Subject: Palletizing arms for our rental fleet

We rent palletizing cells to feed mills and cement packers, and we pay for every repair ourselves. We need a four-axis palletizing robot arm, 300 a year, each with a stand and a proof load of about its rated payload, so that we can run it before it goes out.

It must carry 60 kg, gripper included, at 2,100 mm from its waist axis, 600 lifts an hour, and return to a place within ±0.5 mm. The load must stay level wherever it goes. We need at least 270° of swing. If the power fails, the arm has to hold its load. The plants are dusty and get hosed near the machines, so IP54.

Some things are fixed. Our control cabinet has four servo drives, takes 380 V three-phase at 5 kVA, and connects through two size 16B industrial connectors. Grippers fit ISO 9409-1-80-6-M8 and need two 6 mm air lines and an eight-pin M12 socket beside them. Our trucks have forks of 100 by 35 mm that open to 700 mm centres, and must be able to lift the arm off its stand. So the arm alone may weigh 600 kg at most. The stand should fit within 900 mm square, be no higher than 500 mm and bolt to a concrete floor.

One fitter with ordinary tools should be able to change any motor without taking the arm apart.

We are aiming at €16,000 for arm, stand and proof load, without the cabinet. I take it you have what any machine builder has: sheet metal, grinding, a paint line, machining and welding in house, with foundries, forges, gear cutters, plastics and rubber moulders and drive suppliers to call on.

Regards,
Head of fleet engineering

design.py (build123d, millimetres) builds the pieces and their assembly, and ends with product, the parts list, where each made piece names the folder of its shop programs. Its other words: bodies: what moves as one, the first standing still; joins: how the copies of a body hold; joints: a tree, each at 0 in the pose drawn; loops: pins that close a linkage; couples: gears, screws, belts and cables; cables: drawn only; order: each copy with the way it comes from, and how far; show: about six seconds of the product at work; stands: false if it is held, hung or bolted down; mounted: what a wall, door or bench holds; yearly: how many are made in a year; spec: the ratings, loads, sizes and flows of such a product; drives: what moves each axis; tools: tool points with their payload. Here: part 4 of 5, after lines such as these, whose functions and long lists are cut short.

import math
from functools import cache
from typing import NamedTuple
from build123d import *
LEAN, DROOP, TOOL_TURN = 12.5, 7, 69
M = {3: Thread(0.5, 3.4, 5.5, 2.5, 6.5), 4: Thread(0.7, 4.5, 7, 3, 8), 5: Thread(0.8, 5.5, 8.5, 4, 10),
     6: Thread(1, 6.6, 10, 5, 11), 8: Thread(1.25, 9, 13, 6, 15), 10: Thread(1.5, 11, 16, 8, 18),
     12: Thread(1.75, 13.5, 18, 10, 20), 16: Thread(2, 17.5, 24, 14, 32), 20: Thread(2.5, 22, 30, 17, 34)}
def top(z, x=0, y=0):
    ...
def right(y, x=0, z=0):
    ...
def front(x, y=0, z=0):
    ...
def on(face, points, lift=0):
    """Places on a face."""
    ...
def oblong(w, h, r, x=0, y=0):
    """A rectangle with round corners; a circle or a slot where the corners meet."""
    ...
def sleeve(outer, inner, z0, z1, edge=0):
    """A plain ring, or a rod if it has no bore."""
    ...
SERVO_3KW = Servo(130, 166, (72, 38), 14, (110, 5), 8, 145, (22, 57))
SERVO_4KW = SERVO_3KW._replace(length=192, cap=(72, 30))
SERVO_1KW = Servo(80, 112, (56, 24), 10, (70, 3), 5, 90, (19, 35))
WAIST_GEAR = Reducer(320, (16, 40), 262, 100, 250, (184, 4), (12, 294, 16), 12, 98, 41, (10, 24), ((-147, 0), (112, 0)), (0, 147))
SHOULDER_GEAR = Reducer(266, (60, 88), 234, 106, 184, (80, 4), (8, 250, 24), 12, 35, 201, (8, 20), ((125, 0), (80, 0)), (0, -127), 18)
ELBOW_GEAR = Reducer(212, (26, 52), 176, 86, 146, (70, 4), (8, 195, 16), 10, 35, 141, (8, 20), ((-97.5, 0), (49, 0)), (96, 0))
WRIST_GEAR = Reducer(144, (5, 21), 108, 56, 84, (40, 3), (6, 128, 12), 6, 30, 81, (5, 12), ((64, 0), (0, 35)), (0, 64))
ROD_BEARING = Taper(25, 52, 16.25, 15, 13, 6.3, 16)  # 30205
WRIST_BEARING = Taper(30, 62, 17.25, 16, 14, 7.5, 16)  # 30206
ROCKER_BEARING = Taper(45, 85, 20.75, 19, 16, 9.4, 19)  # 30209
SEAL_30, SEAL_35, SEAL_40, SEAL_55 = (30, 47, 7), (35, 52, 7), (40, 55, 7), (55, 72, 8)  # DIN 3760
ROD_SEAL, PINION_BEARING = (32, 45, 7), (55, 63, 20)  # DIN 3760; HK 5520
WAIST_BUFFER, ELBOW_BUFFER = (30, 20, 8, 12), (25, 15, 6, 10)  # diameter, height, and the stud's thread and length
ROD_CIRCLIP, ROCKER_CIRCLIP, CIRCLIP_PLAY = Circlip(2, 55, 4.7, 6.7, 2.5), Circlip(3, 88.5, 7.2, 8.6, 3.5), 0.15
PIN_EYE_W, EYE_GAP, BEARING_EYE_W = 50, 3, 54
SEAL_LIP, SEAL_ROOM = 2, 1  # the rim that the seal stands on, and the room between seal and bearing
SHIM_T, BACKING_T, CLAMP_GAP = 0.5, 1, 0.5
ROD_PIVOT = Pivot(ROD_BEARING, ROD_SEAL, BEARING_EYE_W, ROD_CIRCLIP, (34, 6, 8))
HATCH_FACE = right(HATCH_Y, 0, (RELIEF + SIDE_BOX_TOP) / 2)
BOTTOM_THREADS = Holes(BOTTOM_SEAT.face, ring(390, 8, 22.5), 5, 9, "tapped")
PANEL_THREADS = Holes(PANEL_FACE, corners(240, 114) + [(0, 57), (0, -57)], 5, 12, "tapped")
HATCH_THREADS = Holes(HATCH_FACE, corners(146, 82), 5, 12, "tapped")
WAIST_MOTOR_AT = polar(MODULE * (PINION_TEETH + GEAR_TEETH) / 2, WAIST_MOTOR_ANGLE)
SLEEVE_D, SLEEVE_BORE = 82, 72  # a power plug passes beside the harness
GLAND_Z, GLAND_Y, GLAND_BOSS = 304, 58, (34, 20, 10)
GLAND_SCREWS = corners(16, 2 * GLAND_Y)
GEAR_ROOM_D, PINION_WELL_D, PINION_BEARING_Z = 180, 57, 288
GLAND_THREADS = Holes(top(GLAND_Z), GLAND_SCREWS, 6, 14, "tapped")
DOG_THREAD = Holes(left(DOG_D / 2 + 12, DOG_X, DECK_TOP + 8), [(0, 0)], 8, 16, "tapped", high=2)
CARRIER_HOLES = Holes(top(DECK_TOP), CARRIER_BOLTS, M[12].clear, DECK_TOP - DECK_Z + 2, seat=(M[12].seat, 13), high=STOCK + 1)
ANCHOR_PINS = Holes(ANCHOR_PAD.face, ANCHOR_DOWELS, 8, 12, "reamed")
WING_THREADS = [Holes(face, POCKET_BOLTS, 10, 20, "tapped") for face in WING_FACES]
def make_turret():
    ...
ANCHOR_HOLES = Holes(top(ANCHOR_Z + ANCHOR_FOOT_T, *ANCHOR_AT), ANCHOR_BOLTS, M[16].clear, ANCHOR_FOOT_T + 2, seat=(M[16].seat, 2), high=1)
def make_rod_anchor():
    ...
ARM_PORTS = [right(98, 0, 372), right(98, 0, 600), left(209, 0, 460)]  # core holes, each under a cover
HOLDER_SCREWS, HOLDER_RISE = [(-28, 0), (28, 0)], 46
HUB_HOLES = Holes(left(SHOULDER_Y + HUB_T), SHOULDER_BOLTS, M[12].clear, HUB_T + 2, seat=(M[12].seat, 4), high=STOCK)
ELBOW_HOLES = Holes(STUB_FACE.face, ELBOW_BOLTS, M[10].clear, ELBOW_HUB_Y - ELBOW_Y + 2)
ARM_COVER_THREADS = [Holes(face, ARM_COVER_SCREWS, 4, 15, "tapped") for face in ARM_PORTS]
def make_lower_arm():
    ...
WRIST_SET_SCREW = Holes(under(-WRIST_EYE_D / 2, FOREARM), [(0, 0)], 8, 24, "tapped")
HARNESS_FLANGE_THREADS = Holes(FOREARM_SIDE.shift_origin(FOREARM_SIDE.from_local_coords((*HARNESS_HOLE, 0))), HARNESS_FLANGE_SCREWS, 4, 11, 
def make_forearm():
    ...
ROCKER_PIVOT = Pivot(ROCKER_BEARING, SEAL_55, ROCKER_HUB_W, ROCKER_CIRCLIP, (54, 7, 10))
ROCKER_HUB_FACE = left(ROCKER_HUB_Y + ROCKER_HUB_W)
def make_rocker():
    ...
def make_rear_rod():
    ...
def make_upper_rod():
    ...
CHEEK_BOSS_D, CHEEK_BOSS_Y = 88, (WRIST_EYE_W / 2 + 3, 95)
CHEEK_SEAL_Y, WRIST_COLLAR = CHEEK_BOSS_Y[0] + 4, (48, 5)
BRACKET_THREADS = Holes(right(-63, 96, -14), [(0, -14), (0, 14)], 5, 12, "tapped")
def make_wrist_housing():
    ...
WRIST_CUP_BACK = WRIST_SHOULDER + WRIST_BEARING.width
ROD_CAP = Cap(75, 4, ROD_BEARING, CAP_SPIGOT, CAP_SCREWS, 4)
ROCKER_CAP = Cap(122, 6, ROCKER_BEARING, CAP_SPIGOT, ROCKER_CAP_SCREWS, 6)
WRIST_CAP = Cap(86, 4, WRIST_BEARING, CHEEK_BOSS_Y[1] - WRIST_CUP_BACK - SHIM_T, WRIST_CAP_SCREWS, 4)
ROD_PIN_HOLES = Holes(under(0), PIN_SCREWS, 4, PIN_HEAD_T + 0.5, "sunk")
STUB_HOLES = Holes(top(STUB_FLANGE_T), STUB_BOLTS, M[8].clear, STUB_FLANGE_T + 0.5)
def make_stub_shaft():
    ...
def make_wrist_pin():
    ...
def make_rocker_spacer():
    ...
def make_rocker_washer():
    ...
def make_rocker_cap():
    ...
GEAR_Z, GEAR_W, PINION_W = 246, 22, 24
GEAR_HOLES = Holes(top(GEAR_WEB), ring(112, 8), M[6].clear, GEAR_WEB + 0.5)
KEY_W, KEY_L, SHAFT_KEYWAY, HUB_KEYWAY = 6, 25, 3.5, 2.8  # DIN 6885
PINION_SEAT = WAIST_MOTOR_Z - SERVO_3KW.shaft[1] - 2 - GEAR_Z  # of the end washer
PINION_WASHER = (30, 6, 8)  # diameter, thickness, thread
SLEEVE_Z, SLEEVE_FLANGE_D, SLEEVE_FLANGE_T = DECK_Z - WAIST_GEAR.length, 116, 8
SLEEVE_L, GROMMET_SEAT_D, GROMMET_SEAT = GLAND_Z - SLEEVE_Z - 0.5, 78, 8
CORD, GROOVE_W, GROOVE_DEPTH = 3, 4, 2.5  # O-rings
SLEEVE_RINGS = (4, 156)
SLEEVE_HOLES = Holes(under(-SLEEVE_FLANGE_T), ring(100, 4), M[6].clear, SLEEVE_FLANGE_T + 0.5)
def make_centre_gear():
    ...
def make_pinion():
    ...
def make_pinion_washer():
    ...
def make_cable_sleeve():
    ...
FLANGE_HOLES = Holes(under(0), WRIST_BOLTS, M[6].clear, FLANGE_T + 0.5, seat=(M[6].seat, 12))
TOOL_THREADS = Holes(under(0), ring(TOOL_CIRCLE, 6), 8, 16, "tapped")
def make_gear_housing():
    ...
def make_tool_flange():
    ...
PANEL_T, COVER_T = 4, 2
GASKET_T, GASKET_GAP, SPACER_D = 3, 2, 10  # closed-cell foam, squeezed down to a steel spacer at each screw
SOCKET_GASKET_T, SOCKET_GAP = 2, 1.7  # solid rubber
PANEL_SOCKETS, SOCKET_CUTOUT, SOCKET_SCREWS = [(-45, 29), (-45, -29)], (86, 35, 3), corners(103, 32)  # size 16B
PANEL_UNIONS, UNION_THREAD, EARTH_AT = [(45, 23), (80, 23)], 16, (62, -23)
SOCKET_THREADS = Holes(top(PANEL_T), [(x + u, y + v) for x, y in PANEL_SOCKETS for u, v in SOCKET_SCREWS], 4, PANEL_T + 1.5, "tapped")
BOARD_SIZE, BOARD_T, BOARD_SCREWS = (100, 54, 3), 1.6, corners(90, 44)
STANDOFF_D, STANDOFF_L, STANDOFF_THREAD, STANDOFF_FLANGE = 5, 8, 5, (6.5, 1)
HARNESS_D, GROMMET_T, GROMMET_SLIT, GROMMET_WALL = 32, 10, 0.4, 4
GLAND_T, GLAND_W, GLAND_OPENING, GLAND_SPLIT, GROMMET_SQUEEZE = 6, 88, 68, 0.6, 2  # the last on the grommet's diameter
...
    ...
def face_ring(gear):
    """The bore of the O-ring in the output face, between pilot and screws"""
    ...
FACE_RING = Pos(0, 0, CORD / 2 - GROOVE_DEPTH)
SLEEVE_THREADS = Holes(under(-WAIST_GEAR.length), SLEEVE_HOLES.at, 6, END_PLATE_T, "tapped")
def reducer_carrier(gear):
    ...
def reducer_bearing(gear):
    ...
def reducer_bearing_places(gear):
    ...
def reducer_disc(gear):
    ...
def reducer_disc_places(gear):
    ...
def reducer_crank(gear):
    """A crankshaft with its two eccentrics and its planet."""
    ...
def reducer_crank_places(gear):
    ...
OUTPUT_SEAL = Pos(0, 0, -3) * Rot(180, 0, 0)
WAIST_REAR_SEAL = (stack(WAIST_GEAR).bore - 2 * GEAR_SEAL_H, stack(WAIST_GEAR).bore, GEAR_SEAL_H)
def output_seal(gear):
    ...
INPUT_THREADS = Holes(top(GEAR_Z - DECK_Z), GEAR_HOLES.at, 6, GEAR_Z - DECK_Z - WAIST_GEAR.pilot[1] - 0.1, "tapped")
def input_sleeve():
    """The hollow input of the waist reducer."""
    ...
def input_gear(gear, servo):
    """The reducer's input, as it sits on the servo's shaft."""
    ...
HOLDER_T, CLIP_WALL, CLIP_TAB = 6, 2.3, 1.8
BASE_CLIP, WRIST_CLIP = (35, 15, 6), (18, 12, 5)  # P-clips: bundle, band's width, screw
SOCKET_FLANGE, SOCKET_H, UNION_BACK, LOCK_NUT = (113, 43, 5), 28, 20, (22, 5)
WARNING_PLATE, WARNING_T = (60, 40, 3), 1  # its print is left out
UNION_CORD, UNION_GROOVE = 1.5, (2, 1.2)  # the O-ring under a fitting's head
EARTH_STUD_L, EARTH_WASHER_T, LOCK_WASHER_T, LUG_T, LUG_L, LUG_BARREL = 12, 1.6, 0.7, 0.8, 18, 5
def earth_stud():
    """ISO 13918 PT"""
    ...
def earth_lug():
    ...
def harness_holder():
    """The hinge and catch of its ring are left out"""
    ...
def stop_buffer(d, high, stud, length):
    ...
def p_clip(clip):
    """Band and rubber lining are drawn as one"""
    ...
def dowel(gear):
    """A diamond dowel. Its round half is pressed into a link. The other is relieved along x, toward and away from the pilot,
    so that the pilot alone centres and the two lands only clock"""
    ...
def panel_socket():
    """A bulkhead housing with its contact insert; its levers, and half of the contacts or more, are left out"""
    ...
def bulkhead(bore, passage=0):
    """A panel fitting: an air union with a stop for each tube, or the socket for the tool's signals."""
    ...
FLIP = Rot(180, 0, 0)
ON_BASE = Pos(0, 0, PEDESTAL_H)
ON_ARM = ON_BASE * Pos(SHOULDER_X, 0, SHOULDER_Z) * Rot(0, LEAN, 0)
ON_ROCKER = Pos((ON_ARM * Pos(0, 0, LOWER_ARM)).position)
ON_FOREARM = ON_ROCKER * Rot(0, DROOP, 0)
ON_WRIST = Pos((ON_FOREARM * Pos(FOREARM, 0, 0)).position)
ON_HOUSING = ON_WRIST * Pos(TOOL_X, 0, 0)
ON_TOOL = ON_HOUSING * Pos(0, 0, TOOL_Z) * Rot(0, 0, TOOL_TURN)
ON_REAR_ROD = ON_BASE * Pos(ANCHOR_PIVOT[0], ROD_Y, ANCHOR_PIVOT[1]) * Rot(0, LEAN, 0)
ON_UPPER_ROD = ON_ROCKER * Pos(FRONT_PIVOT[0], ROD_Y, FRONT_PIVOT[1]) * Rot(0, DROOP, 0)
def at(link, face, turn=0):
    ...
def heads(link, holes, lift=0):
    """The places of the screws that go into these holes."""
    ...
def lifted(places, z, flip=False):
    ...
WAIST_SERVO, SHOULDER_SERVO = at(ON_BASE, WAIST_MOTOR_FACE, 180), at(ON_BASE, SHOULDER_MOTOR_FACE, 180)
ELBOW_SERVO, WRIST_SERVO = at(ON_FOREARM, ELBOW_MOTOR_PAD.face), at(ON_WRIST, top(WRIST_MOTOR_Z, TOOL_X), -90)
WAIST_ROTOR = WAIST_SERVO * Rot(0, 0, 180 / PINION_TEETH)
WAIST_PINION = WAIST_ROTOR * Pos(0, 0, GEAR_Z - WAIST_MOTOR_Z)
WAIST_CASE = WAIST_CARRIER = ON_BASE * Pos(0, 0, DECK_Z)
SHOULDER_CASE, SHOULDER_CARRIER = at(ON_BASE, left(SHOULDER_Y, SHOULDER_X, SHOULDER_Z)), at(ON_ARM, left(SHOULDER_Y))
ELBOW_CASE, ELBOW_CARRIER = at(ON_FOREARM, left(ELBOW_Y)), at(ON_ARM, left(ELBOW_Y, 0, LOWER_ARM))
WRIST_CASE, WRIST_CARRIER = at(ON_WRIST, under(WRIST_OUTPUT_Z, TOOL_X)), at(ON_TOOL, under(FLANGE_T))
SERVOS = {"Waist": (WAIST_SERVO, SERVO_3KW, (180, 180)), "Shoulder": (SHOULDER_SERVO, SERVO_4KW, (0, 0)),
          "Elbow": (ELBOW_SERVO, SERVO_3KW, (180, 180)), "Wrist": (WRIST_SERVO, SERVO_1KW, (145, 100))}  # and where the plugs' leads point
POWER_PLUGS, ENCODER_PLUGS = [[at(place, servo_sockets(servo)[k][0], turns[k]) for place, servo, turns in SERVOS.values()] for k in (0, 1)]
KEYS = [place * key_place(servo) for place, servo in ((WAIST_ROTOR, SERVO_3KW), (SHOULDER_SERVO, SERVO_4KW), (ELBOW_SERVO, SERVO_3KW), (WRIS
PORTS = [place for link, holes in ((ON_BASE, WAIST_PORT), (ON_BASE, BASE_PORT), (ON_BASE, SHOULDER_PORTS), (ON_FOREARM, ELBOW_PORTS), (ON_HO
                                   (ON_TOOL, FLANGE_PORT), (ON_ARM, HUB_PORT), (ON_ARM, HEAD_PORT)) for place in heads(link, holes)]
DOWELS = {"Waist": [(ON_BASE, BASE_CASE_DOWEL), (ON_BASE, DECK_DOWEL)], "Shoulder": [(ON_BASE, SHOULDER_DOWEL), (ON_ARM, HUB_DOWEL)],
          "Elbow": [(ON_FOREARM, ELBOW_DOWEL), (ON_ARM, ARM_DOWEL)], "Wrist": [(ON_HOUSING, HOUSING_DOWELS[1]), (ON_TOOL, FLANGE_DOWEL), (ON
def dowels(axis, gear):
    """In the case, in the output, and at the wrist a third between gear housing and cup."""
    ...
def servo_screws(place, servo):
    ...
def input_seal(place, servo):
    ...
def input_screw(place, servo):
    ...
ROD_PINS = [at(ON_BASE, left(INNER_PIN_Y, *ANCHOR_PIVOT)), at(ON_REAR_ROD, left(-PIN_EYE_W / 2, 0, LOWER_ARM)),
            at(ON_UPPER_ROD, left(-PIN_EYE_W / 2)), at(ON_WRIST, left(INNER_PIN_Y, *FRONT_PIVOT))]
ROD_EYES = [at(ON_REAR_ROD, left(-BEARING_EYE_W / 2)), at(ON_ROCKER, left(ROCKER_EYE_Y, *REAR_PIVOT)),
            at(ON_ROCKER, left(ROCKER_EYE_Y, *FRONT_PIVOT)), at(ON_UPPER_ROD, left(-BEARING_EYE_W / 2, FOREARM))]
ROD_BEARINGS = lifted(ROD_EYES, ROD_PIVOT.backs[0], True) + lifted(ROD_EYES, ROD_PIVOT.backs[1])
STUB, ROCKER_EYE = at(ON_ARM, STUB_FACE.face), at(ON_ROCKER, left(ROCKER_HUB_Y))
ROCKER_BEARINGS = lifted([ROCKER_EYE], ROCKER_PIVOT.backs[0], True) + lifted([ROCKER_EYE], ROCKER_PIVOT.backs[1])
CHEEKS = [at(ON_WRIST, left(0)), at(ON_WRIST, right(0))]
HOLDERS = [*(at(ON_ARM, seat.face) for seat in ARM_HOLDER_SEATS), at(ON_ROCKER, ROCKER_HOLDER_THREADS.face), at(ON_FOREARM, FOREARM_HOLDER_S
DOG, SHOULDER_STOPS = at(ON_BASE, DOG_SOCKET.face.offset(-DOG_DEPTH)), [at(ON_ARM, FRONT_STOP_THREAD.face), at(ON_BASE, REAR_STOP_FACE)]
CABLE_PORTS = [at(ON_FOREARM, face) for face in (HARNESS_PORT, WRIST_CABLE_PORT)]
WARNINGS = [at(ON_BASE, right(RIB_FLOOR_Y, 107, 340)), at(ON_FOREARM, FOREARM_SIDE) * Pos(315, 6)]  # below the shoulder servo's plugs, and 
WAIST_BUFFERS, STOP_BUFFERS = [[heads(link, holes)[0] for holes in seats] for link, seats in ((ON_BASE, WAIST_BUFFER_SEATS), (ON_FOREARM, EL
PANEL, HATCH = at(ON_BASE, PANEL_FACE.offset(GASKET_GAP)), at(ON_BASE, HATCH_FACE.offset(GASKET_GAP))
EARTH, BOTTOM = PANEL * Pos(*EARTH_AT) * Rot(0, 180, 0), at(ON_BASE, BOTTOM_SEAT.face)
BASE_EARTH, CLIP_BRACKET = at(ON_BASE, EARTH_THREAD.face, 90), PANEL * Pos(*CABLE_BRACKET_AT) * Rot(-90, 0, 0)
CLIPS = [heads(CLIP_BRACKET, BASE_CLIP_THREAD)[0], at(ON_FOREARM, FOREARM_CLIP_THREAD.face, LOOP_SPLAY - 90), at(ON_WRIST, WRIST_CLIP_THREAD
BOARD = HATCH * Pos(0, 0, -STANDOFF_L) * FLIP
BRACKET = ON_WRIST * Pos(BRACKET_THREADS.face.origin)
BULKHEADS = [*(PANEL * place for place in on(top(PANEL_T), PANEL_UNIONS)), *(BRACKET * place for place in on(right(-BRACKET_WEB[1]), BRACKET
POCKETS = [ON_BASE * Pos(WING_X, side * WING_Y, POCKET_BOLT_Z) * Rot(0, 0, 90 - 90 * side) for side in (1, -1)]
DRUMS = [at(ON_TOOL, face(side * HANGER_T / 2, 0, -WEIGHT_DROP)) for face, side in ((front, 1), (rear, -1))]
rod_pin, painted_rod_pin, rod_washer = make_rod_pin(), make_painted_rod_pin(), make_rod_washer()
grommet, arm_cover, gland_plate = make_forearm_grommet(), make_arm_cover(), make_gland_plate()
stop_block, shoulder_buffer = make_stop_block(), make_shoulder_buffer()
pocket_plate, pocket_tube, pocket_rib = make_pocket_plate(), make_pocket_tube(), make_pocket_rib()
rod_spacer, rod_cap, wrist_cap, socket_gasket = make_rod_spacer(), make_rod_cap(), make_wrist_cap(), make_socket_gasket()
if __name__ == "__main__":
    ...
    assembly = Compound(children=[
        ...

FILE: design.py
        *[PANEL * p * socket_gasket for p in on(top(PANEL_T), PANEL_SOCKETS)],  # Socket gasket
        PANEL * Pos(*PANEL_SOCKETS[0], PANEL_T + SOCKET_GAP) * panel_socket(),  # Power socket-1
        PANEL * Pos(*PANEL_SOCKETS[1], PANEL_T + SOCKET_GAP) * panel_socket(),  # Signal socket-1
        *[p * screw(4, 10) for p in heads(PANEL, SOCKET_THREADS, SOCKET_GAP + 4)],  # Socket screw
        EARTH * earth_stud(),  # Earth stud-1
        EARTH * sleeve(16, 8.4, 0, EARTH_WASHER_T),  # Earth washer-1
        *[p * earth_lug() for p in (EARTH * Pos(0, 0, EARTH_WASHER_T), BASE_EARTH)],  # Earth lug
        *[p * sleeve(11, 6.4, LUG_T, LUG_T + LOCK_WASHER_T) for p in (EARTH * Pos(0, 0, EARTH_WASHER_T), BASE_EARTH)],  # Earth lock washer
        EARTH * Pos(0, 0, EARTH_WASHER_T + LUG_T + LOCK_WASHER_T) * nut(6, 10, 5.2),  # Earth nut-1
        BASE_EARTH * Pos(0, 0, LUG_T + LOCK_WASHER_T) * screw(6, 12),  # Earth screw-1
        CLIP_BRACKET * make_cable_bracket(),  # Cable bracket-1
        CLIPS[0] * p_clip(BASE_CLIP),  # Base clip-1
        CLIPS[0] * Pos(0, 0, CLIP_TAB) * screw(6, 10),  # Base clip screw-1
        *[p * bulkhead(6, 4) for p in BULKHEADS[:4]],  # Air union
        *[p * o_ring(UNION_THREAD, UNION_CORD) for p in lifted(BULKHEADS[:2], UNION_GROOVE[1] - UNION_CORD / 2)],  # Union O-ring
        BULKHEADS[4] * bulkhead(10),  # Tool socket-1
        *[p * nut(UNION_THREAD, *LOCK_NUT) for p in lifted(BULKHEADS[:2], -PANEL_T, True) + lifted(BULKHEADS[2:], -COVER_T, True)],  # Lock nut
        at(ON_BASE, HATCH_FACE) * make_side_gasket(),  # Side gasket-1
        HATCH * make_side_cover(),  # Side cover-1
        *[p * screw(5, 10) for p in heads(ON_BASE, HATCH_THREADS, GASKET_GAP + COVER_T)],  # Side cover screw
        *[BOARD * p * standoff() for p in on(top(-STANDOFF_L), BOARD_SCREWS)],  # Standoff
        BOARD * make_battery_board(),  # Battery board-1
        *[BOARD * p * screw(3, 6) for p in on(top(BOARD_T), BOARD_SCREWS)],  # Board screw

        WAIST_CASE * reducer_case(WAIST_GEAR),  # Waist reducer case-1
        WAIST_CARRIER * reducer_carrier(WAIST_GEAR),  # Waist reducer carrier-1
        *[WAIST_CASE * p * reducer_bearing(WAIST_GEAR) for p in reducer_bearing_places(WAIST_GEAR)],  # Waist main bearing
        *[WAIST_CARRIER * p * reducer_disc(WAIST_GEAR) for p in reducer_disc_places(WAIST_GEAR)],  # Waist cycloid disc
        *[WAIST_CARRIER * p * reducer_crank(WAIST_GEAR) for p in reducer_crank_places(WAIST_GEAR)],  # Waist crankshaft
        WAIST_CASE * OUTPUT_SEAL * lip_seal(*output_seal(WAIST_GEAR)),  # Waist output seal-1
        *[WAIST_CASE * p * o_ring(WAIST_GEAR.body - 2 * GROOVE_DEPTH) for p in spigot_rings(WAIST_GEAR)],  # Waist case O-ring
        *[p * dowel(WAIST_GEAR) for p in dowels("Waist", WAIST_GEAR)],  # Waist dowel
        WAIST_CARRIER * FACE_RING * o_ring(face_ring(WAIST_GEAR)),  # Waist face O-ring-1
        WAIST_CASE * Pos(0, 0, 0.5 - WAIST_GEAR.length) * lip_seal(*WAIST_REAR_SEAL),  # Waist rear seal-1
        WAIST_CARRIER * input_sleeve(),  # Waist input-1
        *[p * screw(12, 45) for p in heads(WAIST_CASE, case_holes(WAIST_GEAR))],  # Waist case screw
        *[p * screw(12, 40) for p in heads(ON_BASE, CARRIER_HOLES)],  # Waist carrier screw
        ON_BASE * Pos(0, 0, GEAR_Z) * make_centre_gear(),  # Centre gear-1
        *[p * screw(6, 25) for p in heads(ON_BASE * Pos(0, 0, GEAR_Z), GEAR_HOLES)],  # Centre gear screw
        ON_BASE * Pos(0, 0, SLEEVE_Z) * make_cable_sleeve(),  # Cable sleeve-1
        *[ON_BASE * Pos(0, 0, SLEEVE_Z + z) * o_ring(SLEEVE_D - 2 * GROOVE_DEPTH) for z in SLEEVE_RINGS],  # Sleeve O-ring
        *[p * screw(6, 16) for p in heads(ON_BASE * Pos(0, 0, SLEEVE_Z), SLEEVE_HOLES)],  # Sleeve screw
        ON_BASE * Pos(0, 0, SLEEVE_Z + SLEEVE_L - GROMMET_SEAT) * make_sleeve_grommet(),  # Sleeve grommet-1
        *[at(ON_BASE, top(GLAND_Z), turn) * gland_plate for turn in (0, 180)],  # Gland plate
        *[p * screw(6, 16) for p in heads(ON_BASE, GLAND_THREADS, GLAND_T)],  # Gland screw
        ON_BASE * make_turret(),  # Turret-1
        WAIST_SERVO * servo_frame(SERVO_3KW),  # Waist servo frame-1
        WAIST_SERVO * servo_shield(SERVO_3KW),  # Waist servo shield-1
        WAIST_SERVO * servo_cap(SERVO_3KW),  # Waist servo cap-1
        WAIST_SERVO * servo_stator(SERVO_3KW),  # Waist servo stator-1
        WAIST_SERVO * servo_brake(SERVO_3KW),  # Waist servo brake-1
        WAIST_SERVO * servo_encoder(SERVO_3KW),  # Waist servo encoder-1
        *[WAIST_SERVO * p * servo_bearing(SERVO_3KW) for p in servo_bearing_places(SERVO_3KW)],  # Waist servo bearing
        WAIST_ROTOR * servo_rotor(SERVO_3KW),  # Waist servo rotor-1
        *[p * screw(8, 25) for p in servo_screws(WAIST_SERVO, SERVO_3KW)],  # Waist servo screw
        input_seal(WAIST_SERVO, SERVO_3KW) * lip_seal(*SEAL_55),  # Waist input seal-1
        WAIST_PINION * make_pinion(),  # Pinion-1
        ON_BASE * Pos(*WAIST_MOTOR_AT, PINION_BEARING_Z) * needle_bearing(*PINION_BEARING),  # Pinion bearing-1
        WAIST_PINION * Pos(0, 0, PINION_SEAT) * FLIP * make_pinion_washer(),  # Pinion washer-1
        WAIST_PINION * Pos(0, 0, PINION_SEAT - PINION_WASHER[1]) * FLIP * sunk_screw(8, 25),  # Waist shaft screw-1
        ON_BASE * make_rod_anchor(),  # Rod anchor-1
        *[p * sleeve(8, 0, 0, 20, 0.8) for p in heads(ON_BASE, ANCHOR_PINS, -10)],  # Anchor dowel
        *[p * screw(16, 40) for p in heads(ON_BASE, ANCHOR_HOLES)],  # Anchor screw
        *[at(p, right(POCKET_T)) * pocket_plate for p in POCKETS],  # Pocket plate
        *[at(p, front(-POCKET_L / 2, POCKET_T + POCKET_BOX[0] / 2, POCKET_FLOOR + POCKET_BOX[1] / 2)) * pocket_tube for p in POCKETS],  # Pocket tube
        *[at(p, front(x - POCKET_RIB_T / 2, POCKET_T, POCKET_FLOOR)) * pocket_rib for p in POCKETS for x in POCKET_RIBS],  # Pocket rib
        *[p * screw(10, 25) for holes in WING_THREADS for p in heads(ON_BASE, holes, POCKET_T)],  # Pocket screw

        SHOULDER_CASE * reducer_case(SHOULDER_GEAR),  # Shoulder reducer case-1
        SHOULDER_CARRIER * reducer_carrier(SHOULDER_GEAR),  # Shoulder reducer carrier-1
        *[SHOULDER_CASE * p * reducer_bearing(SHOULDER_GEAR) for p in reducer_bearing_places(SHOULDER_GEAR)],  # Shoulder main bearing
        *[SHOULDER_CARRIER * p * reducer_disc(SHOULDER_GEAR) for p in reducer_disc_places(SHOULDER_GEAR)],  # Shoulder cycloid disc
        *[SHOULDER_CARRIER * p * reducer_crank(SHOULDER_GEAR) for p in reducer_crank_places(SHOULDER_GEAR)],  # Shoulder crankshaft
        SHOULDER_CASE * OUTPUT_SEAL * lip_seal(*output_seal(SHOULDER_GEAR)),  # Shoulder output seal-1
        *[SHOULDER_CASE * p * o_ring(SHOULDER_GEAR.body - 2 * GROOVE_DEPTH) for p in spigot_rings(SHOULDER_GEAR)],  # Shoulder case O-ring
        *[p * dowel(SHOULDER_GEAR) for p in dowels("Shoulder", SHOULDER_GEAR)],  # Shoulder dowel
        SHOULDER_CARRIER * FACE_RING * o_ring(face_ring(SHOULDER_GEAR)),  # Shoulder face O-ring-1
        SHOULDER_SERVO * input_gear(SHOULDER_GEAR, SERVO_4KW),  # Shoulder input-1
        *[p * screw(8, 55) for p in heads(SHOULDER_CASE, case_holes(SHOULDER_GEAR))],  # Shoulder case screw
        *[p * screw(12, 35) for p in heads(ON_ARM, HUB_HOLES)],  # Shoulder carrier screw
        SHOULDER_SERVO * servo_frame(SERVO_4KW),  # Shoulder servo frame-1
        SHOULDER_SERVO * servo_shield(SERVO_4KW),  # Shoulder servo shield-1
        SHOULDER_SERVO * servo_cap(SERVO_4KW),  # Shoulder servo cap-1
        SHOULDER_SERVO * servo_stator(SERVO_4KW),  # Shoulder servo stator-1
        SHOULDER_SERVO * servo_brake(SERVO_4KW),  # Shoulder servo brake-1
        SHOULDER_SERVO * servo_encoder(SERVO_4KW),  # Shoulder servo encoder-1
        *[SHOULDER_SERVO * p * servo_bearing(SERVO_4KW) for p in servo_bearing_places(SERVO_4KW)],  # Shoulder servo bearing
        SHOULDER_SERVO * servo_rotor(SERVO_4KW),  # Shoulder servo rotor-1
        *[p * screw(8, 25) for p in servo_screws(SHOULDER_SERVO, SERVO_4KW)],  # Shoulder servo screw
        input_seal(SHOULDER_SERVO, SERVO_4KW) * lip_seal(*SEAL_35),  # Shoulder input seal-1
        input_screw(SHOULDER_SERVO, SERVO_4KW) * screw(8, 35),  # Shoulder shaft screw-1
        ON_ARM * make_lower_arm(),  # Lower arm-1
        *[at(ON_ARM, face) * arm_cover for face in ARM_PORTS],  # Arm cover
        *[p * screw(4, 10) for holes in ARM_COVER_THREADS for p in heads(ON_ARM, holes, COVER_T)],  # Arm cover screw

        ELBOW_CASE * reducer_case(ELBOW_GEAR),  # Elbow reducer case-1
        ELBOW_CARRIER * reducer_carrier(ELBOW_GEAR),  # Elbow reducer carrier-1
        *[ELBOW_CASE * p * reducer_bearing(ELBOW_GEAR) for p in reducer_bearing_places(ELBOW_GEAR)],  # Elbow main bearing
        *[ELBOW_CARRIER * p * reducer_disc(ELBOW_GEAR) for p in reducer_disc_places(ELBOW_GEAR)],  # Elbow cycloid disc
        *[ELBOW_CARRIER * p * reducer_crank(ELBOW_GEAR) for p in reducer_crank_places(ELBOW_GEAR)],  # Elbow crankshaft
        ELBOW_CASE * OUTPUT_SEAL * lip_seal(*output_seal(ELBOW_GEAR)),  # Elbow output seal-1
        *[ELBOW_CASE * p * o_ring(ELBOW_GEAR.body - 2 * GROOVE_DEPTH) for p in spigot_rings(ELBOW_GEAR)],  # Elbow case O-ring
        *[p * dowel(ELBOW_GEAR) for p in dowels("Elbow", ELBOW_GEAR)],  # Elbow dowel
        ELBOW_CARRIER * FACE_RING * o_ring(face_ring(ELBOW_GEAR)),  # Elbow face O-ring-1
        ELBOW_SERVO * input_gear(ELBOW_GEAR, SERVO_3KW),  # Elbow input-1
        *[p * screw(8, 45) for p in heads(ELBOW_CASE, case_holes(ELBOW_GEAR))],  # Elbow case screw
        *[p * screw(10, 45) for p in heads(ON_ARM, ELBOW_HOLES)],  # Elbow carrier screw
        ELBOW_SERVO * servo_frame(SERVO_3KW),  # Elbow servo frame-1
        ELBOW_SERVO * servo_shield(SERVO_3KW),  # Elbow servo shield-1
        ELBOW_SERVO * servo_cap(SERVO_3KW),  # Elbow servo cap-1
        ELBOW_SERVO * servo_stator(SERVO_3KW),  # Elbow servo stator-1
        ELBOW_SERVO * servo_brake(SERVO_3KW),  # Elbow servo brake-1
        ELBOW_SERVO * servo_encoder(SERVO_3KW),  # Elbow servo encoder-1
        *[ELBOW_SERVO * p * servo_bearing(SERVO_3KW) for p in servo_bearing_places(SERVO_3KW)],  # Elbow servo bearing
        ELBOW_SERVO * servo_rotor(SERVO_3KW),  # Elbow servo rotor-1
        *[p * screw(8, 25) for p in servo_screws(ELBOW_SERVO, SERVO_3KW)],  # Elbow servo screw
        input_seal(ELBOW_SERVO, SERVO_3KW) * lip_seal(*SEAL_35),  # Elbow input seal-1
        input_screw(ELBOW_SERVO, SERVO_3KW) * screw(8, 35),  # Elbow shaft screw-1
        ON_FOREARM * make_forearm(),  # Forearm-1

        STUB * make_stub_shaft(),  # Stub shaft-1
        *[p * screw(8, 25) for p in heads(STUB, STUB_HOLES)],  # Stub screw
        ON_ROCKER * make_rocker(),  # Rocker-1
        ROCKER_EYE * Pos(0, 0, SEAL_LIP) * lip_seal(*SEAL_55),  # Rocker seal-1
        *[p * taper_cup(ROCKER_BEARING) for p in ROCKER_BEARINGS],  # Rocker bearing cup
        *[p * taper_cone(ROCKER_BEARING) for p in ROCKER_BEARINGS],  # Rocker bearing cone
        ROCKER_EYE * Pos(0, 0, ROCKER_PIVOT.middle) * circlip(ROCKER_CIRCLIP),  # Rocker circlip-1
        *[p * cup_ring(ROCKER_BEARING, BACKING_T) for p in ROCKER_BEARINGS],  # Rocker backing ring
        ROCKER_EYE * Pos(0, 0, ROCKER_PIVOT.noses[0]) * make_rocker_spacer(),  # Rocker spacer-1
        ROCKER_EYE * Pos(0, 0, ROCKER_PIVOT.clamped[1]) * make_rocker_washer(),  # Rocker washer-1
        ROCKER_EYE * Pos(0, 0, ROCKER_PIVOT.clamped[1] + ROCKER_PIVOT.washer[1]) * sunk_screw(10, 25),  # Rocker end screw-1
        ROCKER_EYE * Pos(0, 0, ROCKER_PIVOT.noses[1]) * cone_shim(ROCKER_BEARING),  # Rocker shim-1
        at(ON_ROCKER, ROCKER_HUB_FACE) * make_rocker_cap(),  # Rocker cap-1
        *[p * sunk_screw(6, 16) for p in heads(at(ON_ROCKER, ROCKER_HUB_FACE), ROCKER_CAP.holes)],  # Rocker cap screw

        ON_REAR_ROD * make_rear_rod(),  # Rear rod-1
        ON_UPPER_ROD * make_upper_rod(),  # Upper rod-1
        *[p * rod_pin for p in ROD_PINS[1:3]],  # Rod pin
        *[p * painted_rod_pin for p in ROD_PINS[::3]],  # Painted rod pin
        *[p * sunk_screw(4, 12) for pin in ROD_PINS for p in heads(pin, ROD_PIN_HOLES)],  # Rod pin screw
        *[p * lip_seal(*ROD_SEAL) for p in lifted(ROD_EYES, SEAL_LIP)],  # Rod seal
        *[p * taper_cup(ROD_BEARING) for p in ROD_BEARINGS],  # Rod bearing cup
        *[p * taper_cone(ROD_BEARING) for p in ROD_BEARINGS],  # Rod bearing cone
        *[p * circlip(ROD_CIRCLIP) for p in lifted(ROD_EYES, ROD_PIVOT.middle)],  # Rod circlip
        *[p * cup_ring(ROD_BEARING, BACKING_T) for p in ROD_BEARINGS],  # Rod backing ring
        *[p * rod_spacer for p in lifted(ROD_EYES, ROD_PIVOT.noses[0])],  # Rod spacer
        *[p * rod_washer for p in lifted(ROD_EYES, ROD_PIVOT.clamped[1])],  # Rod washer
        *[p * sunk_screw(8, 20) for p in lifted(ROD_EYES, ROD_PIVOT.clamped[1] + ROD_PIVOT.washer[1])],  # Rod end screw
        *[p * cone_shim(ROD_BEARING) for p in lifted(ROD_EYES, ROD_PIVOT.noses[1])],  # Rod shim
        *[p * rod_cap for p in lifted(ROD_EYES, BEARING_EYE_W)],  # Rod cap
        *[p * sunk_screw(4, 12) for cap in lifted(ROD_EYES, BEARING_EYE_W) for p in heads(cap, ROD_CAP.holes)],  # Rod cap screw

        ON_WRIST * make_wrist_housing(),  # Wrist housing-1
        CHEEKS[0] * make_wrist_pin(),  # Wrist pin-1
        heads(ON_FOREARM, WRIST_SET_SCREW)[0] * set_screw(8, 20),  # Wrist pin screw-1
        *[p * lip_seal(*SEAL_40) for p in lifted(CHEEKS, CHEEK_SEAL_Y)],  # Cheek seal
        *[p * taper_cup(WRIST_BEARING) for p in lifted(CHEEKS, WRIST_CUP_BACK, True)],  # Cheek bearing cup
        *[p * taper_cone(WRIST_BEARING) for p in lifted(CHEEKS, WRIST_CUP_BACK, True)],  # Cheek bearing cone
        *[p * cup_ring(WRIST_BEARING, SHIM_T) for p in lifted(CHEEKS, WRIST_CUP_BACK, True)],  # Cheek shim
        *[p * wrist_cap for p in lifted(CHEEKS, CHEEK_BOSS_Y[1])],  # Wrist cap
        *[p * sunk_screw(4, 12) for cap in lifted(CHEEKS, CHEEK_BOSS_Y[1]) for p in heads(cap, WRIST_CAP.holes)],  # Wrist cap screw
        ON_HOUSING * make_gear_housing(),  # Gear housing-1
        WRIST_CASE * reducer_case(WRIST_GEAR),  # Wrist reducer case-1
        WRIST_CARRIER * reducer_carrier(WRIST_GEAR),  # Wrist reducer carrier-1
        *[WRIST_CASE * p * reducer_bearing(WRIST_GEAR) for p in reducer_bearing_places(WRIST_GEAR)],  # Wrist main bearing
        *[WRIST_CARRIER * p * reducer_disc(WRIST_GEAR) for p in reducer_disc_places(WRIST_GEAR)],  # Wrist cycloid disc
        *[WRIST_CARRIER * p * reducer_crank(WRIST_GEAR) for p in reducer_crank_places(WRIST_GEAR)],  # Wrist crankshaft
        WRIST_CASE * OUTPUT_SEAL * lip_seal(*output_seal(WRIST_GEAR)),  # Wrist output seal-1
        *[WRIST_CASE * p * o_ring(WRIST_GEAR.body - 2 * GROOVE_DEPTH) for p in spigot_rings(WRIST_GEAR)],  # Wrist case O-ring
        *[p * dowel(WRIST_GEAR) for p in dowels("Wrist", WRIST_GEAR)],  # Wrist dowel
        WRIST_CARRIER * FACE_RING * o_ring(face_ring(WRIST_GEAR)),  # Wrist face O-ring-1
        WRIST_SERVO * input_gear(WRIST_GEAR, SERVO_1KW),  # Wrist input-1
        *[p * screw(6, 90) for p in heads(WRIST_CASE, case_holes(WRIST_GEAR))],  # Wrist case screw
        *[p * screw(6, 25) for p in heads(ON_TOOL, FLANGE_HOLES)],  # Wrist carrier screw
        WRIST_SERVO * servo_frame(SERVO_1KW),  # Wrist servo frame-1
        WRIST_SERVO * servo_shield(SERVO_1KW),  # Wrist servo shield-1
        WRIST_SERVO * servo_cap(SERVO_1KW),  # Wrist servo cap-1
        WRIST_SERVO * servo_stator(SERVO_1KW),  # Wrist servo stator-1
        WRIST_SERVO * servo_brake(SERVO_1KW),  # Wrist servo brake-1
        WRIST_SERVO * servo_encoder(SERVO_1KW),  # Wrist servo encoder-1
        *[WRIST_SERVO * p * servo_bearing(SERVO_1KW) for p in servo_bearing_places(SERVO_1KW)],  # Wrist servo bearing
        WRIST_SERVO * servo_rotor(SERVO_1KW),  # Wrist servo rotor-1
        *[p * screw(5, 20) for p in servo_screws(WRIST_SERVO, SERVO_1KW)],  # Wrist servo screw
        input_seal(WRIST_SERVO, SERVO_1KW) * lip_seal(*SEAL_30),  # Wrist input seal-1
        input_screw(WRIST_SERVO, SERVO_1KW) * screw(6, 35),  # Wrist shaft screw-1
        ON_TOOL * make_tool_flange(),  # Tool flange-1
        BRACKET * make_wrist_bracket(),  # Wrist bracket-1
        *[p * screw(5, 12) for p in heads(ON_WRIST, BRACKET_THREADS, COVER_T)],  # Bracket screw

        *[p * parallel_key() for p in KEYS],  # Key
        *[p * elbow_plug(POWER_PLUG) for p in POWER_PLUGS[:3]],  # Power plug
        POWER_PLUGS[3] * elbow_plug(SIGNAL_PLUG),  # Small power plug-1
        *[p * elbow_plug(SIGNAL_PLUG) for p in ENCODER_PLUGS],  # Encoder plug
        *[p * sleeve(14, 10.2, 0, 1) for p in PORTS],  # Sealing ring
        *[p * grease_plug() for p in lifted(PORTS, 1)],  # Grease plug
        DOG * make_waist_dog(),  # Waist dog-1
        heads(ON_BASE, DOG_THREAD)[0] * set_screw(8, 12),  # Dog screw-1
        *[p * stop_buffer(*WAIST_BUFFER) for p in WAIST_BUFFERS],  # Waist buffer
        *[p * stop_block for p in SHOULDER_STOPS],  # Stop block
        *[p * screw(6, 16) for stop in SHOULDER_STOPS for p in heads(stop, STOP_HOLE)],  # Stop screw
        *[p * shoulder_buffer for p in SHOULDER_STOPS],  # Shoulder buffer
        *[p * stop_buffer(*ELBOW_BUFFER) for p in STOP_BUFFERS],  # Stop buffer
        *[p * grommet for p in lifted(CABLE_PORTS, -GROMMET_T)],  # Forearm grommet
        at(ON_FOREARM, HARNESS_FLANGE_THREADS.face) * make_harness_flange(),  # Harness flange-1
        *[p * screw(4, 10) for p in heads(ON_FOREARM, HARNESS_FLANGE_THREADS, COVER_T)],  # Harness flange screw
        *[p * plate(oblong(*WARNING_PLATE), WARNING_T) for p in WARNINGS],  # Warning plate
        *[p * p_clip(WRIST_CLIP) for p in CLIPS[1:]],  # Wrist clip
        *[p * screw(5, 10) for p in lifted(CLIPS[1:], CLIP_TAB)],  # Wrist clip screw
        *[p * harness_holder() for p in HOLDERS],  # Harness holder
        *[holder * p * screw(6, 16) for holder in HOLDERS for p in on(top(HOLDER_T), HOLDER_SCREWS)],  # Holder screw

        ON_TOOL * FLIP * make_weight_adapter(),  # Weight adapter-1
        at(ON_TOOL, front(-HANGER_T / 2, 0, -WEIGHT_DROP)) * make_weight_hanger(),  # Weight hanger-1
        *[p * screw(8, 25) for p in heads(ON_TOOL, TOOL_THREADS, HANGER_T)],  # Weight screw
        *[p * test_weight() for p in DRUMS],  # Test weight
        at(ON_TOOL, front(TIE_ROD_L / 2, 0, -WEIGHT_DROP)) * sleeve(20, 0, -TIE_ROD_L, 0, 0.6),  # Tie rod-1
        *[p * locking_nut() for p in lifted(DRUMS, WEIGHT_L)],  # Weight nut
    ])

# ---------------------------------------------------------------- parts list
ORANGE, BLACK, BLUE, DARK = "#f59e1b paint", "#17181b paint", "#56657a paint", "#3d3f49 paint"
IRON, MILD, C45, ALLOY, CASE = "ductile iron", "mild steel S235", "steel C45", "alloy steel 42CrMo4", "case-hardening steel 16MnCr5"
FOAM = "foam"  # closed-cell EPDM
PIN_BODIES, EYE_BODIES = ["turret", "rear rod", "upper rod", "wrist"], ["rear rod", "rocker", "rocker", "upper rod"]
PIECES, BODY_OF = {}, {}


def part(name, bodies, count, **entry):
    """Lists a piece that has so many copies on each of these bodies."""
    PIECES[name] = entry
    copies = [body for body in ([bodies] if isinstance(bodies, str) else bodies) for _ in range(count)]
    BODY_OF.update({f"{name}-{k + 1}": body for k, body in enumerate(copies)})


def made(name, bodies, material, finish, count=1, folder=None, **more):
    part(name, bodies, count, folder=folder or name.lower().replace(" ", "_"), material=material, finish=finish, **more)


def standard(name, bodies, size, count=1, finish="blackened steel", **more):
    part(name, bodies, count, bought=size, finish=finish, **more)


def bought(name, bodies, unit, material, finish, grams, count=1, **more):
    part(name, bodies, count, bought=unit, material=material, finish=finish, grams=grams, **more)


def each(name, *bodies):
    return [copy for copy, body in BODY_OF.items() if copy.rpartition("-")[0] == name and (body in bodies or not bodies)]


def xyz(vector):
    return [round(v, 3) + 0 for v in vector]


def thread(male, d, pitch, place, z0, z1):
    return {"male": male, "d": d, "pitch": pitch, "from": xyz((place * Pos(0, 0, z0)).position), "to": xyz((place * Pos(0, 0, z1)).position)}


def tapped(*patterns):
    return [thread(False, holes.d, holes.lead, place, 0, -holes.depth) for holes in patterns for place in holes.places()]


def seal(name, bodies, size, grams, count=1):
    bought(name, bodies, "rotary shaft seal {} x {} x {}, type A, nbr".format(*size), "rubber", "black rubber", grams, count)


def bearings(name, cups, cones, bearing, grams):
    unit = f"taper roller bearing 302{bearing.bore // 5:02}, {bearing.bore} x {bearing.outside} x {bearing.width}"
    bought(f"{name} bearing cup", cups * 2, unit, "bearing steel 100Cr6", "ground steel", grams[0])
    bought(f"{name} bearing cone", cones * 2, unit, "bearing steel 100Cr6", "ground steel", grams[1])


def shim_ring(name, bodies, bore, thick, grams):
    bought(name, bodies, f"shim ring {bore} x {bore + 10} x {thick}, steel", C45, "bright steel", grams)


def pivot_parts(name, eyes, pins, pivot, grams):
    outside = pivot.bearing.outside
    bearings(name, eyes, pins, pivot.bearing, grams)
    shim_ring(f"{name} shim", pins, pivot.bearing.bore, SHIM_T, grams[2])
    shim_ring(f"{name} backing ring", eyes * 2, outside - 10, BACKING_T, grams[3])
    bought(f"{name} circlip", eyes, f"internal circlip DIN 472, {outside} x {pivot.circlip.thick}", "spring steel", "blackened steel", grams[4])


def servo_unit(axis, body, unit, grams, screws, lip, end_screw):
    servo, rotor = SERVOS[axis][1], f"{axis.lower()} rotor"
    sockets = [[thread(True, d, 1, face.location, 0, SOCKET_L)] for face, d in servo_sockets(servo)]
    bought(f"{axis} servo frame", body, unit, "aluminium 6063-T6", BLACK, grams[0], threads=sockets[0])
    bought(f"{axis} servo shield", body, unit, "aluminium A380", "#4b4e57 paint", grams[1], threads=sockets[1])
    bought(f"{axis} servo cap", body, unit, "aluminium A380", BLACK, grams[2])
    bought(f"{axis} servo stator", body, unit, "copper", "copper", grams[3])
    bought(f"{axis} servo brake", body, unit, MILD, "zinc steel", grams[4])
    bought(f"{axis} servo encoder", body, unit, "PC", "green plastic", grams[5])
    bought(f"{axis} servo bearing", body, unit, "bearing steel 100Cr6", "ground steel", grams[6], 2)
    bought(f"{axis} servo rotor", rotor, unit, C45, "bright steel", grams[7], threads=tapped(shaft_thread(servo)))
    standard(f"{axis} servo screw", body, f"ISO4762 {screws}", 4)
    standard(f"{axis} shaft screw", rotor, end_screw)
    seal(f"{axis} input seal", body, *lip)


def reducer_unit(axis, gear, case, carrier, driven, unit, grams, screws, finish="blackened steel"):
    output = [output_threads(gear)] + [SLEEVE_THREADS] * (gear is WAIST_GEAR)
    bought(f"{axis} reducer case", case, unit, ALLOY, finish, grams[0])
    bought(f"{axis} reducer carrier", carrier, unit, ALLOY, "blackened steel", grams[1], threads=tapped(*output))
    bought(f"{axis} main bearing", case, unit, "bearing steel 100Cr6", "ground steel", grams[2], 2)
    bought(f"{axis} cycloid disc", carrier, unit, "bearing steel 100Cr6", "ground steel", grams[3], 2)
    bought(f"{axis} crankshaft", carrier, unit, CASE, "bright steel", grams[4], CRANKS)
    bought(f"{axis} input", driven, unit, CASE, "bright steel", grams[5], **({"threads": tapped(INPUT_THREADS)} if gear is WAIST_GEAR else {}))
    seal(f"{axis} output seal", case, output_seal(gear), round(gear.carrier / 4))
    bought(f"{axis} case O-ring", case, unit, "rubber", "black rubber", round(gear.body / 36), len(spigot_rings(gear)))
    bought(f"{axis} face O-ring", carrier, unit, "rubber", "black rubber", round(face_ring(gear) / 36))
    bought(f"{axis} dowel", [case, carrier, case][:len(DOWELS[axis])], "diamond dowel pin {} x {}, shank r6, head d8, hardened steel".format(*gear.dowel),
           "bearing steel 100Cr6", "ground steel", grams[6])
    standard(f"{axis} case screw", case, f"ISO4762 {screws[0]}", gear.screws[2])
    standard(f"{axis} carrier screw", carrier, f"ISO4762 {screws[1]}", len(output[0].at))


# Blackened socket screws are class 12.9, sunk ones 10.9, stainless ones A2-70. All go in with thread locker, which also seals the holes
# that break through, and the pivots' caps are bedded in flange sealant; neither is listed as a join
for name, count in (("Foot", 4), ("Leg", 4), ("Gusset", 8), ("Side rail", 4), ("Cross rail", 4), ("Table", 1)):
    made(name, "base", MILD, BLUE, count)
bought("Floor anchor", "base", "wedge anchor M16 with washer and nut", MILD, "zinc steel", 100, 12)
made("Base", "base", IRON, ORANGE)
standard("Base dowel", "base", "ISO2338 12x22", 2, "ground steel")
standard("Base bolt", "base", "ISO4762 M20x60", 8)
standard("Base washer", "base", "ISO7089 M20", 8)
standard("Base nut", "base", "ISO4032 M20", 8)
SPACER_COUNTS = [len(holes.at) for holes in (BOTTOM_THREADS, PANEL_THREADS, HATCH_THREADS)]
bought("Gasket spacer", "base", f"spacer ring 5.3 x {SPACER_D} x {GASKET_GAP}, steel, zinc plated", MILD, "zinc steel", 0.9, sum(SPACER_COUNTS))
made("Bottom gasket", "base", FOAM, "black rubber")
made("Bottom cover", "base", MILD, BLACK)
standard("Bottom cover screw", "base", "ISO4762 M5x10", len(BOTTOM_THREADS.at), "stainless steel")
made("Panel gasket", "base", FOAM, "black rubber")
made("Connector panel", "base", MILD, BLACK)
standard("Panel screw", "base", "ISO4762 M5x12", 6, "stainless steel")
bought("Power socket", "base", "heavy-duty connector 16B, bulkhead housing with 32-pole insert and earth, 500 V 16 A", "aluminium A380", "grey paint", 290)
bought("Signal socket", "base", "heavy-duty connector 16B, bulkhead housing with 40-pole insert and earth, 250 V 10 A", "aluminium A380", "grey paint", 270)
made("Socket gasket", "base", "rubber NBR", "black rubber", 2)
standard("Socket screw", "base", "ISO4762 M4x10", 8, "stainless steel")
bought("Earth stud", "base", "weld stud M6 x 12, ISO 13918 PT, steel 4.8, copper plated", MILD, "copper plated steel", 2.3, threads=[thread(True, 6, 1, Pos(), 2, EARTH_STUD_L)])
standard("Earth washer", "base", "ISO7089 M8", 1, "zinc steel")
bought("Earth lock washer", "base", "serrated lock washer DIN 6798 A 6.4", "spring steel", "zinc steel", 0.4, 2)
bought("Earth lug", "base", "ring terminal M6 for 4 mm2, DIN 46234", "copper", "tin", 1.6, 2)
standard("Earth nut", "base", "ISO4032 M6", 1, "zinc steel")
standard("Earth screw", "base", "ISO4762 M6x12", 1, "zinc steel")
made("Cable bracket", "base", MILD, BLACK)
P_CLIP = "rubber-lined cable clip DIN 3016, {} x {}, for M{}"
bought("Base clip", "base", P_CLIP.format(*BASE_CLIP), MILD, "zinc steel", 22)
standard("Base clip screw", "base", "ISO4762 M6x10", 1, "zinc steel")
BULKHEAD_THREAD = [thread(True, UNION_THREAD, 1.5, Pos(), 0, -UNION_BACK)]
bought("Air union", ["base", "wrist"], "push-in bulkhead union for 6 mm tube, M16 x 1.5, 10 bar", "brass C360", "nickel", 38, 2, threads=BULKHEAD_THREAD)
standard("Union O-ring", "base", f"ORING {UNION_THREAD}x{UNION_CORD}", 2, "black rubber")
bought("Tool socket", "wrist", "panel socket M12, 8 pins, 30 V 2 A, M16 x 1.5", "brass C360", "nickel", 24, threads=BULKHEAD_THREAD)
bought("Lock nut", ["base"] * 2 + ["wrist"] * 3, "lock nut M16 x 1.5, brass", "brass C360", "nickel", 9, threads=[thread(False, UNION_THREAD, 1.5, Pos(), 0, LOCK_NUT[1])])
made("Side gasket", "base", FOAM, "black rubber")
made("Side cover", "base", MILD, BLACK)
standard("Side cover screw", "base", "ISO4762 M5x10", 4, "stainless steel")
bought("Standoff", "base", f"tapped weld stud M3, {STANDOFF_D} x {STANDOFF_L}, ISO 13918 IT, steel, copper plated", MILD, "copper plated steel", 1.1, 4,
       threads=[thread(False, 3, 0.5, Pos(), STANDOFF_L, STANDOFF_L - STANDOFF_THREAD)])
made("Battery board", "base", "FR4", "green plastic")
standard("Board screw", "base", "ISO4762 M3x6", 4, "stainless steel")

HOLLOW_REDUCER = "hollow cycloidal reducer 41:1, 1600 N m, with main bearings"
SERVO = "AC servo motor {} kW 400 V, {} N m at {} rpm, {} rpm at most, with 24 V brake of {} N m, thermal protector and absolute encoder"
LARGE_SERVO = SERVO.format(3, 14.3, 2000, 3500, 16)

LARGE_SERVO_GRAMS = (2500, 870, 110, 3400, 2300, 150, 155, 2300)
reducer_unit("Waist", WAIST_GEAR, "base", "turret", "centre gear", HOLLOW_REDUCER, (10700, 16300, 810, 2270, 350, 2690, 11.7), ("M12x45", "M12x40"), ORANGE)
seal("Waist rear seal", "base", WAIST_REAR_SEAL, 55)
servo_unit("Waist", "turret", LARGE_SERVO, LARGE_SERVO_GRAMS, "M8x25", (SEAL_55, 28), "ISO10642 M8x25")
made("Centre gear", "centre gear", CASE, "bright steel")
standard("Centre gear screw", "centre gear", "ISO4762 M6x25", len(GEAR_HOLES.at))
made("Pinion", "waist rotor", CASE, "bright steel")
bought("Pinion bearing", "turret", "drawn cup needle bearing HK 5520, {} x {} x {}".format(*PINION_BEARING), "bearing steel 100Cr6", "bright steel", 78)
made("Pinion washer", "waist rotor", C45, "blackened steel", folder="end_washer")
made("Cable sleeve", "turret", MILD, "blackened steel")
standard("Sleeve O-ring", "turret", f"ORING {SLEEVE_D - 2 * GROOVE_DEPTH:g}x{CORD}", 2, "black rubber")
standard("Sleeve screw", "turret", "ISO4762 M6x16", 4)
made("Sleeve grommet", "turret", "rubber NBR", "black rubber")
made("Gland plate", "turret", MILD, BLACK, 2)
standard("Gland screw", "turret", "ISO4762 M6x16", len(GLAND_SCREWS), "stainless steel")
made("Turret", "turret", IRON, ORANGE)
made("Rod anchor", "turret", IRON, ORANGE)
standard("Anchor dowel", "turret", "ISO2338 8x20", 2, "ground steel")
standard("Anchor screw", "turret", "ISO4762 M16x40", 2)
for name, count in (("Pocket plate", 2), ("Pocket tube", 2), ("Pocket rib", 4)):
    made(name, "turret", MILD, BLACK, count)
standard("Pocket screw", "turret", "ISO4762 M10x25", 6)

reducer_unit("Shoulder", SHOULDER_GEAR, "turret", "lower arm", "shoulder rotor", "cycloidal reducer 201:1, 2900 N m, with main bearings",
             (9500, 12900, 900, 2600, 1150, 320, 6.3), ("M8x55", "M12x35"))
servo_unit("Shoulder", "turret", SERVO.format(4, 19, 2000, 3500, 25), (2800, 940, 100, 4200, 2800, 150, 155, 2800), "M8x25", (SEAL_35, 18), "ISO4762 M8x35")
made("Lower arm", "lower arm", IRON, ORANGE)
made("Arm cover", "lower arm", MILD, "#6b6a70 paint", 3)
standard("Arm cover screw", "lower arm", "ISO4762 M4x10", 12)

reducer_unit("Elbow", ELBOW_GEAR, "forearm", "lower arm", "elbow rotor", "cycloidal reducer 141:1, 1225 N m, with main bearings",
             (4700, 5300, 300, 900, 310, 320, 6.3), ("M8x45", "M10x45"))
servo_unit("Elbow", "forearm", LARGE_SERVO, LARGE_SERVO_GRAMS, "M8x25", (SEAL_35, 18), "ISO4762 M8x35")
made("Forearm", "forearm", IRON, ORANGE)

made("Stub shaft", "lower arm", ALLOY, "bright steel")
standard("Stub screw", "lower arm", "ISO4762 M8x25", 6)
made("Rocker", "rocker", IRON, ORANGE)
seal("Rocker seal", "rocker", SEAL_55, 28)
pivot_parts("Rocker", ["rocker"], ["lower arm"], ROCKER_PIVOT, (158, 322, 3, 10, 31))
made("Rocker spacer", "lower arm", C45, "bright steel")
made("Rocker washer", "lower arm", C45, "blackened steel")
standard("Rocker end screw", "lower arm", "ISO10642 M10x25")
made("Rocker cap", "rocker", C45, ORANGE)
standard("Rocker cap screw", "rocker", "ISO10642 M6x16", 6)

made("Rear rod", "rear rod", IRON, ORANGE)
made("Upper rod", "upper rod", IRON, ORANGE)
made("Rod pin", PIN_BODIES[1:3], ALLOY, "bright steel")
made("Painted rod pin", PIN_BODIES[::3], ALLOY, ORANGE)
standard("Rod pin screw", PIN_BODIES, "ISO10642 M4x12", 4, "zinc steel")
seal("Rod seal", EYE_BODIES, ROD_SEAL, 11)
pivot_parts("Rod", EYE_BODIES, PIN_BODIES, ROD_PIVOT, (50, 100, 1.8, 5.7, 8.5))
made("Rod spacer", PIN_BODIES, C45, "bright steel")
made("Rod washer", PIN_BODIES, C45, "blackened steel")
standard("Rod end screw", PIN_BODIES, "ISO10642 M8x20")
made("Rod cap", EYE_BODIES, C45, "blackened steel")
standard("Rod cap screw", EYE_BODIES, "ISO10642 M4x12", 4)

made("Wrist housing", "wrist", IRON, ORANGE)
made("Wrist pin", "forearm", ALLOY, "bright steel")
standard("Wrist pin screw", "forearm", "ISO4026 M8x20")
seal("Cheek seal", "wrist", SEAL_40, 18, 2)
bearings("Cheek", ["wrist"], ["forearm"], WRIST_BEARING, (76, 154))
shim_ring("Cheek shim", ["wrist"] * 2, WRIST_BEARING.outside - 10, SHIM_T, 4)
made("Wrist cap", "wrist", C45, ORANGE, 2)
standard("Wrist cap screw", "wrist", "ISO10642 M4x12", 8, "zinc steel")
made("Gear housing", "wrist", C45, ORANGE)
reducer_unit("Wrist", WRIST_GEAR, "wrist", "flange", "wrist rotor", "cycloidal reducer 81:1, 245 N m, with main bearings",
             (1510, 1100, 75, 190, 60, 170, 1.5), ("M6x90", "M6x25"), ORANGE)
servo_unit("Wrist", "wrist", SERVO.format(1, 3.2, 3000, 4500, 3.8), (590, 200, 60, 900, 520, 70, 85, 800), "M5x20", (SEAL_30, 16), "ISO4762 M6x35")
made("Tool flange", "flange", ALLOY, "blackened steel")
made("Wrist bracket", "wrist", MILD, BLACK)
standard("Bracket screw", "wrist", "ISO4762 M5x12", 2, "stainless steel")

DRIVE_BODIES = ["turret", "turret", "forearm", "wrist"]
bought("Key", [f"{axis.lower()} rotor" for axis in SERVOS], f"parallel key DIN6885 A {KEY_W} x {KEY_W} x {KEY_L}, steel C45", C45, "bright steel", 7)
for name, bodies, unit, d, grams in (("Power plug", DRIVE_BODIES[:3], "elbow plug for motor and brake, 6 pins, 500 V 28 A", POWER_PLUG, 110),
                                     ("Small power plug", "wrist", "elbow plug for motor and brake, 6 pins, 500 V 14 A", SIGNAL_PLUG, 45),
                                     ("Encoder plug", DRIVE_BODIES, "shielded elbow plug for encoder, 7 pins, 60 V 3 A", SIGNAL_PLUG, 45)):
    bought(name, bodies, unit, "zinc", "#2c2e33 paint", grams, threads=[thread(False, d, 1, Pos(), 2, SOCKET_L)])
PORT_BODIES = ["turret", "base", "turret", "turret", "forearm", "forearm", "wrist", "flange", "lower arm", "lower arm"]
bought("Sealing ring", PORT_BODIES, "flat sealing ring DIN 7603 10 x 14 x 1, copper, for M10", "copper", "copper", 0.6)
bought("Grease plug", PORT_BODIES, "screw plug DIN908 M10x1, steel, hexagon socket 5", MILD, "zinc steel", 7.3, threads=[thread(True, 10, 1, Pos(), -1.5, -8)])
made("Waist dog", "turret", ALLOY, "blackened steel")
standard("Dog screw", "turret", "ISO4026 M8x12")
STOP_BODIES = ["lower arm", "turret"]
made("Stop block", STOP_BODIES, C45, "blackened steel")
standard("Stop screw", STOP_BODIES, "ISO4762 M6x16")
made("Shoulder buffer", STOP_BODIES, "rubber NBR", "#e3dc32 plastic")  # yellow rubber
for name, body, size, colour, grams, places in (("Waist buffer", "base", WAIST_BUFFER, "#d9822b", 30, WAIST_BUFFERS),
                                                ("Stop buffer", "forearm", ELBOW_BUFFER, "#e3dc32", 15, STOP_BUFFERS)):
    bought(name, body, "polyurethane stop buffer {} x {}, stud M{} x {}".format(*size), "rubber", f"{colour} plastic", grams, len(places),
           threads=[thread(True, size[2], M[size[2]].pitch, Pos(), 0, -size[3])])
made("Forearm grommet", "forearm", "rubber NBR", "black rubber", 2)
made("Harness flange", "forearm", MILD, BLACK)
standard("Harness flange screw", "forearm", "ISO4762 M4x10", 4, "stainless steel")
bought("Warning plate", ["turret", "forearm"], "self-adhesive warning plate 60 x 40 x 1, text: prop or sling the arm before you take this motor out", "PC", "#e3dc32 plastic", 2.9)
bought("Wrist clip", ["forearm", "wrist"], P_CLIP.format(*WRIST_CLIP), MILD, "black rubber", 8)
standard("Wrist clip screw", ["forearm", "wrist"], "ISO4762 M5x10", 1, "stainless steel")
HOLDER_BODIES = ["lower arm", "lower arm", "rocker", "forearm"]
bought("Harness holder", HOLDER_BODIES, f"hinged conduit holder for {HARNESS_D} mm robot dress pack", "PA6-GF30", "black plastic", 60)
standard("Holder screw", HOLDER_BODIES, "ISO4762 M6x16", 2, "stainless steel")

made("Weight adapter", "flange", MILD, DARK)
made("Weight hanger", "flange", MILD, DARK)
standard("Weight screw", "flange", "ISO4762 M8x25", 6)
bought("Test weight", "flange", "cylindrical test weight 27 kg, bore 22", "cast iron", DARK, 27000, 2, prop=True)
standard("Tie rod", "flange", f"ROD M20x{TIE_ROD_L}")
standard("Weight nut", "flange", "ISO7040 M20", 2)


# ---------------------------------------------------------------- joins
def pairs(first, second, how):
    return [[a, b, how] for a, b in zip(first, second)]


LEGS, POCKET_PLATES = each("Leg"), each("Pocket plate")
ROD_PIN_COPIES = ["Painted rod pin-1", "Rod pin-1", "Rod pin-2", "Painted rod pin-2"]
ROD_EYE_COPIES = ["Rear rod-1", "Rocker-1", "Rocker-1", "Upper rod-1"]
JOINS = [
    *pairs(LEGS, each("Foot"), "weld"), *pairs(LEGS, ["Table-1"] * 4, "weld"),
    *[[f"Gusset-{k + 1}", f"{name}-{k // 2 + 1}", "weld"] for k in range(8) for name in ("Leg", "Foot")],
    *[[f"{name}-{k + 1}", f"Leg-{leg}", "weld"] for name, ends in (("Side rail", ((1, 2), (3, 4))), ("Cross rail", ((1, 4), (2, 3)))) for k in range(4) for leg in ends[k % 2]],
    *pairs(each("Side rail")[:2] + each("Cross rail")[:2], ["Table-1"] * 4, "weld"),
    *pairs(each("Pocket tube"), POCKET_PLATES, "weld"),
    *[[f"Pocket rib-{k + 1}", f"{name}-{k // 2 + 1}", "weld"] for k in range(4) for name in ("Pocket plate", "Pocket tube")],
    ["Weight hanger-1", "Weight adapter-1", "weld"], *pairs(["Earth stud-1", "Cable bracket-1"], ["Connector panel-1"] * 2, "weld"),
    *pairs(each("Standoff"), ["Side cover-1"] * 4, "weld"),
    # The round dowels are m6 in H7, a light drive fit, and shut in at both ends
    *pairs(each("Base dowel"), ["Table-1"] * 2, "press"), *pairs(each("Anchor dowel"), ["Turret-1"] * 2, "press"),
    *pairs([f"{axis} dowel-1" for axis in SERVOS] + ["Wrist dowel-3"], ["Base-1", "Turret-1", "Forearm-1", "Gear housing-1", "Gear housing-1"], "press"),
    *pairs([f"{axis} dowel-2" for axis in SERVOS], ["Turret-1", "Lower arm-1", "Lower arm-1", "Tool flange-1"], "press"),
    ["Wrist pin-1", "Forearm-1", "press"], ["Pinion bearing-1", "Turret-1", "press"],
    *pairs(each("Shoulder buffer"), each("Stop block"), "glue"), *pairs(each("Forearm grommet"), ["Forearm-1"] * 2, "glue"), ["Rocker seal-1", "Rocker-1", "press"],
    *pairs([f"{axis} input seal-1" for axis in SERVOS], ["Turret-1", "Turret-1", "Forearm-1", "Gear housing-1"], "press"),
    *[[f"{axis} output seal-1", f"{axis} reducer case-1", "press"] for axis in SERVOS], ["Waist rear seal-1", "Waist reducer case-1", "press"],
    ["Sleeve grommet-1", "Cable sleeve-1", "press"], *pairs(each("Warning plate"), ["Turret-1", "Forearm-1"], "glue"),
    *pairs(each("Rod bearing cone"), ROD_PIN_COPIES * 2, "press"), *pairs(each("Rocker bearing cone"), ["Stub shaft-1"] * 2, "press"),
    *pairs(each("Cheek bearing cone"), ["Wrist pin-1"] * 2, "press"),
    *pairs(each("Rod seal"), ROD_EYE_COPIES, "press"), *pairs(each("Cheek seal"), ["Wrist housing-1"] * 2, "press"),
    *pairs(each("Rod circlip"), ROD_EYE_COPIES, "snap"), ["Rocker circlip-1", "Rocker-1", "snap"],
]


# ---------------------------------------------------------------- joints
def hinge(name, fixed, moving, place, span=None, **more):
    """A hinge about the z axis of a place."""
    axis = (place * Pos(0, 0, 1)).position - place.position
    return {"name": name, "type": "hinge", "on": fixed, "moves": moving, "at": xyz(place.position), "axis": xyz(axis), **({"range": list(span)} if span else {}), **more}


def loop(first, second, place):
    return {"between": [first, second], "at": xyz(place.position), "axis": [0, 1, 0]}


ARM_ANGLE = 90 + LEAN - DROOP
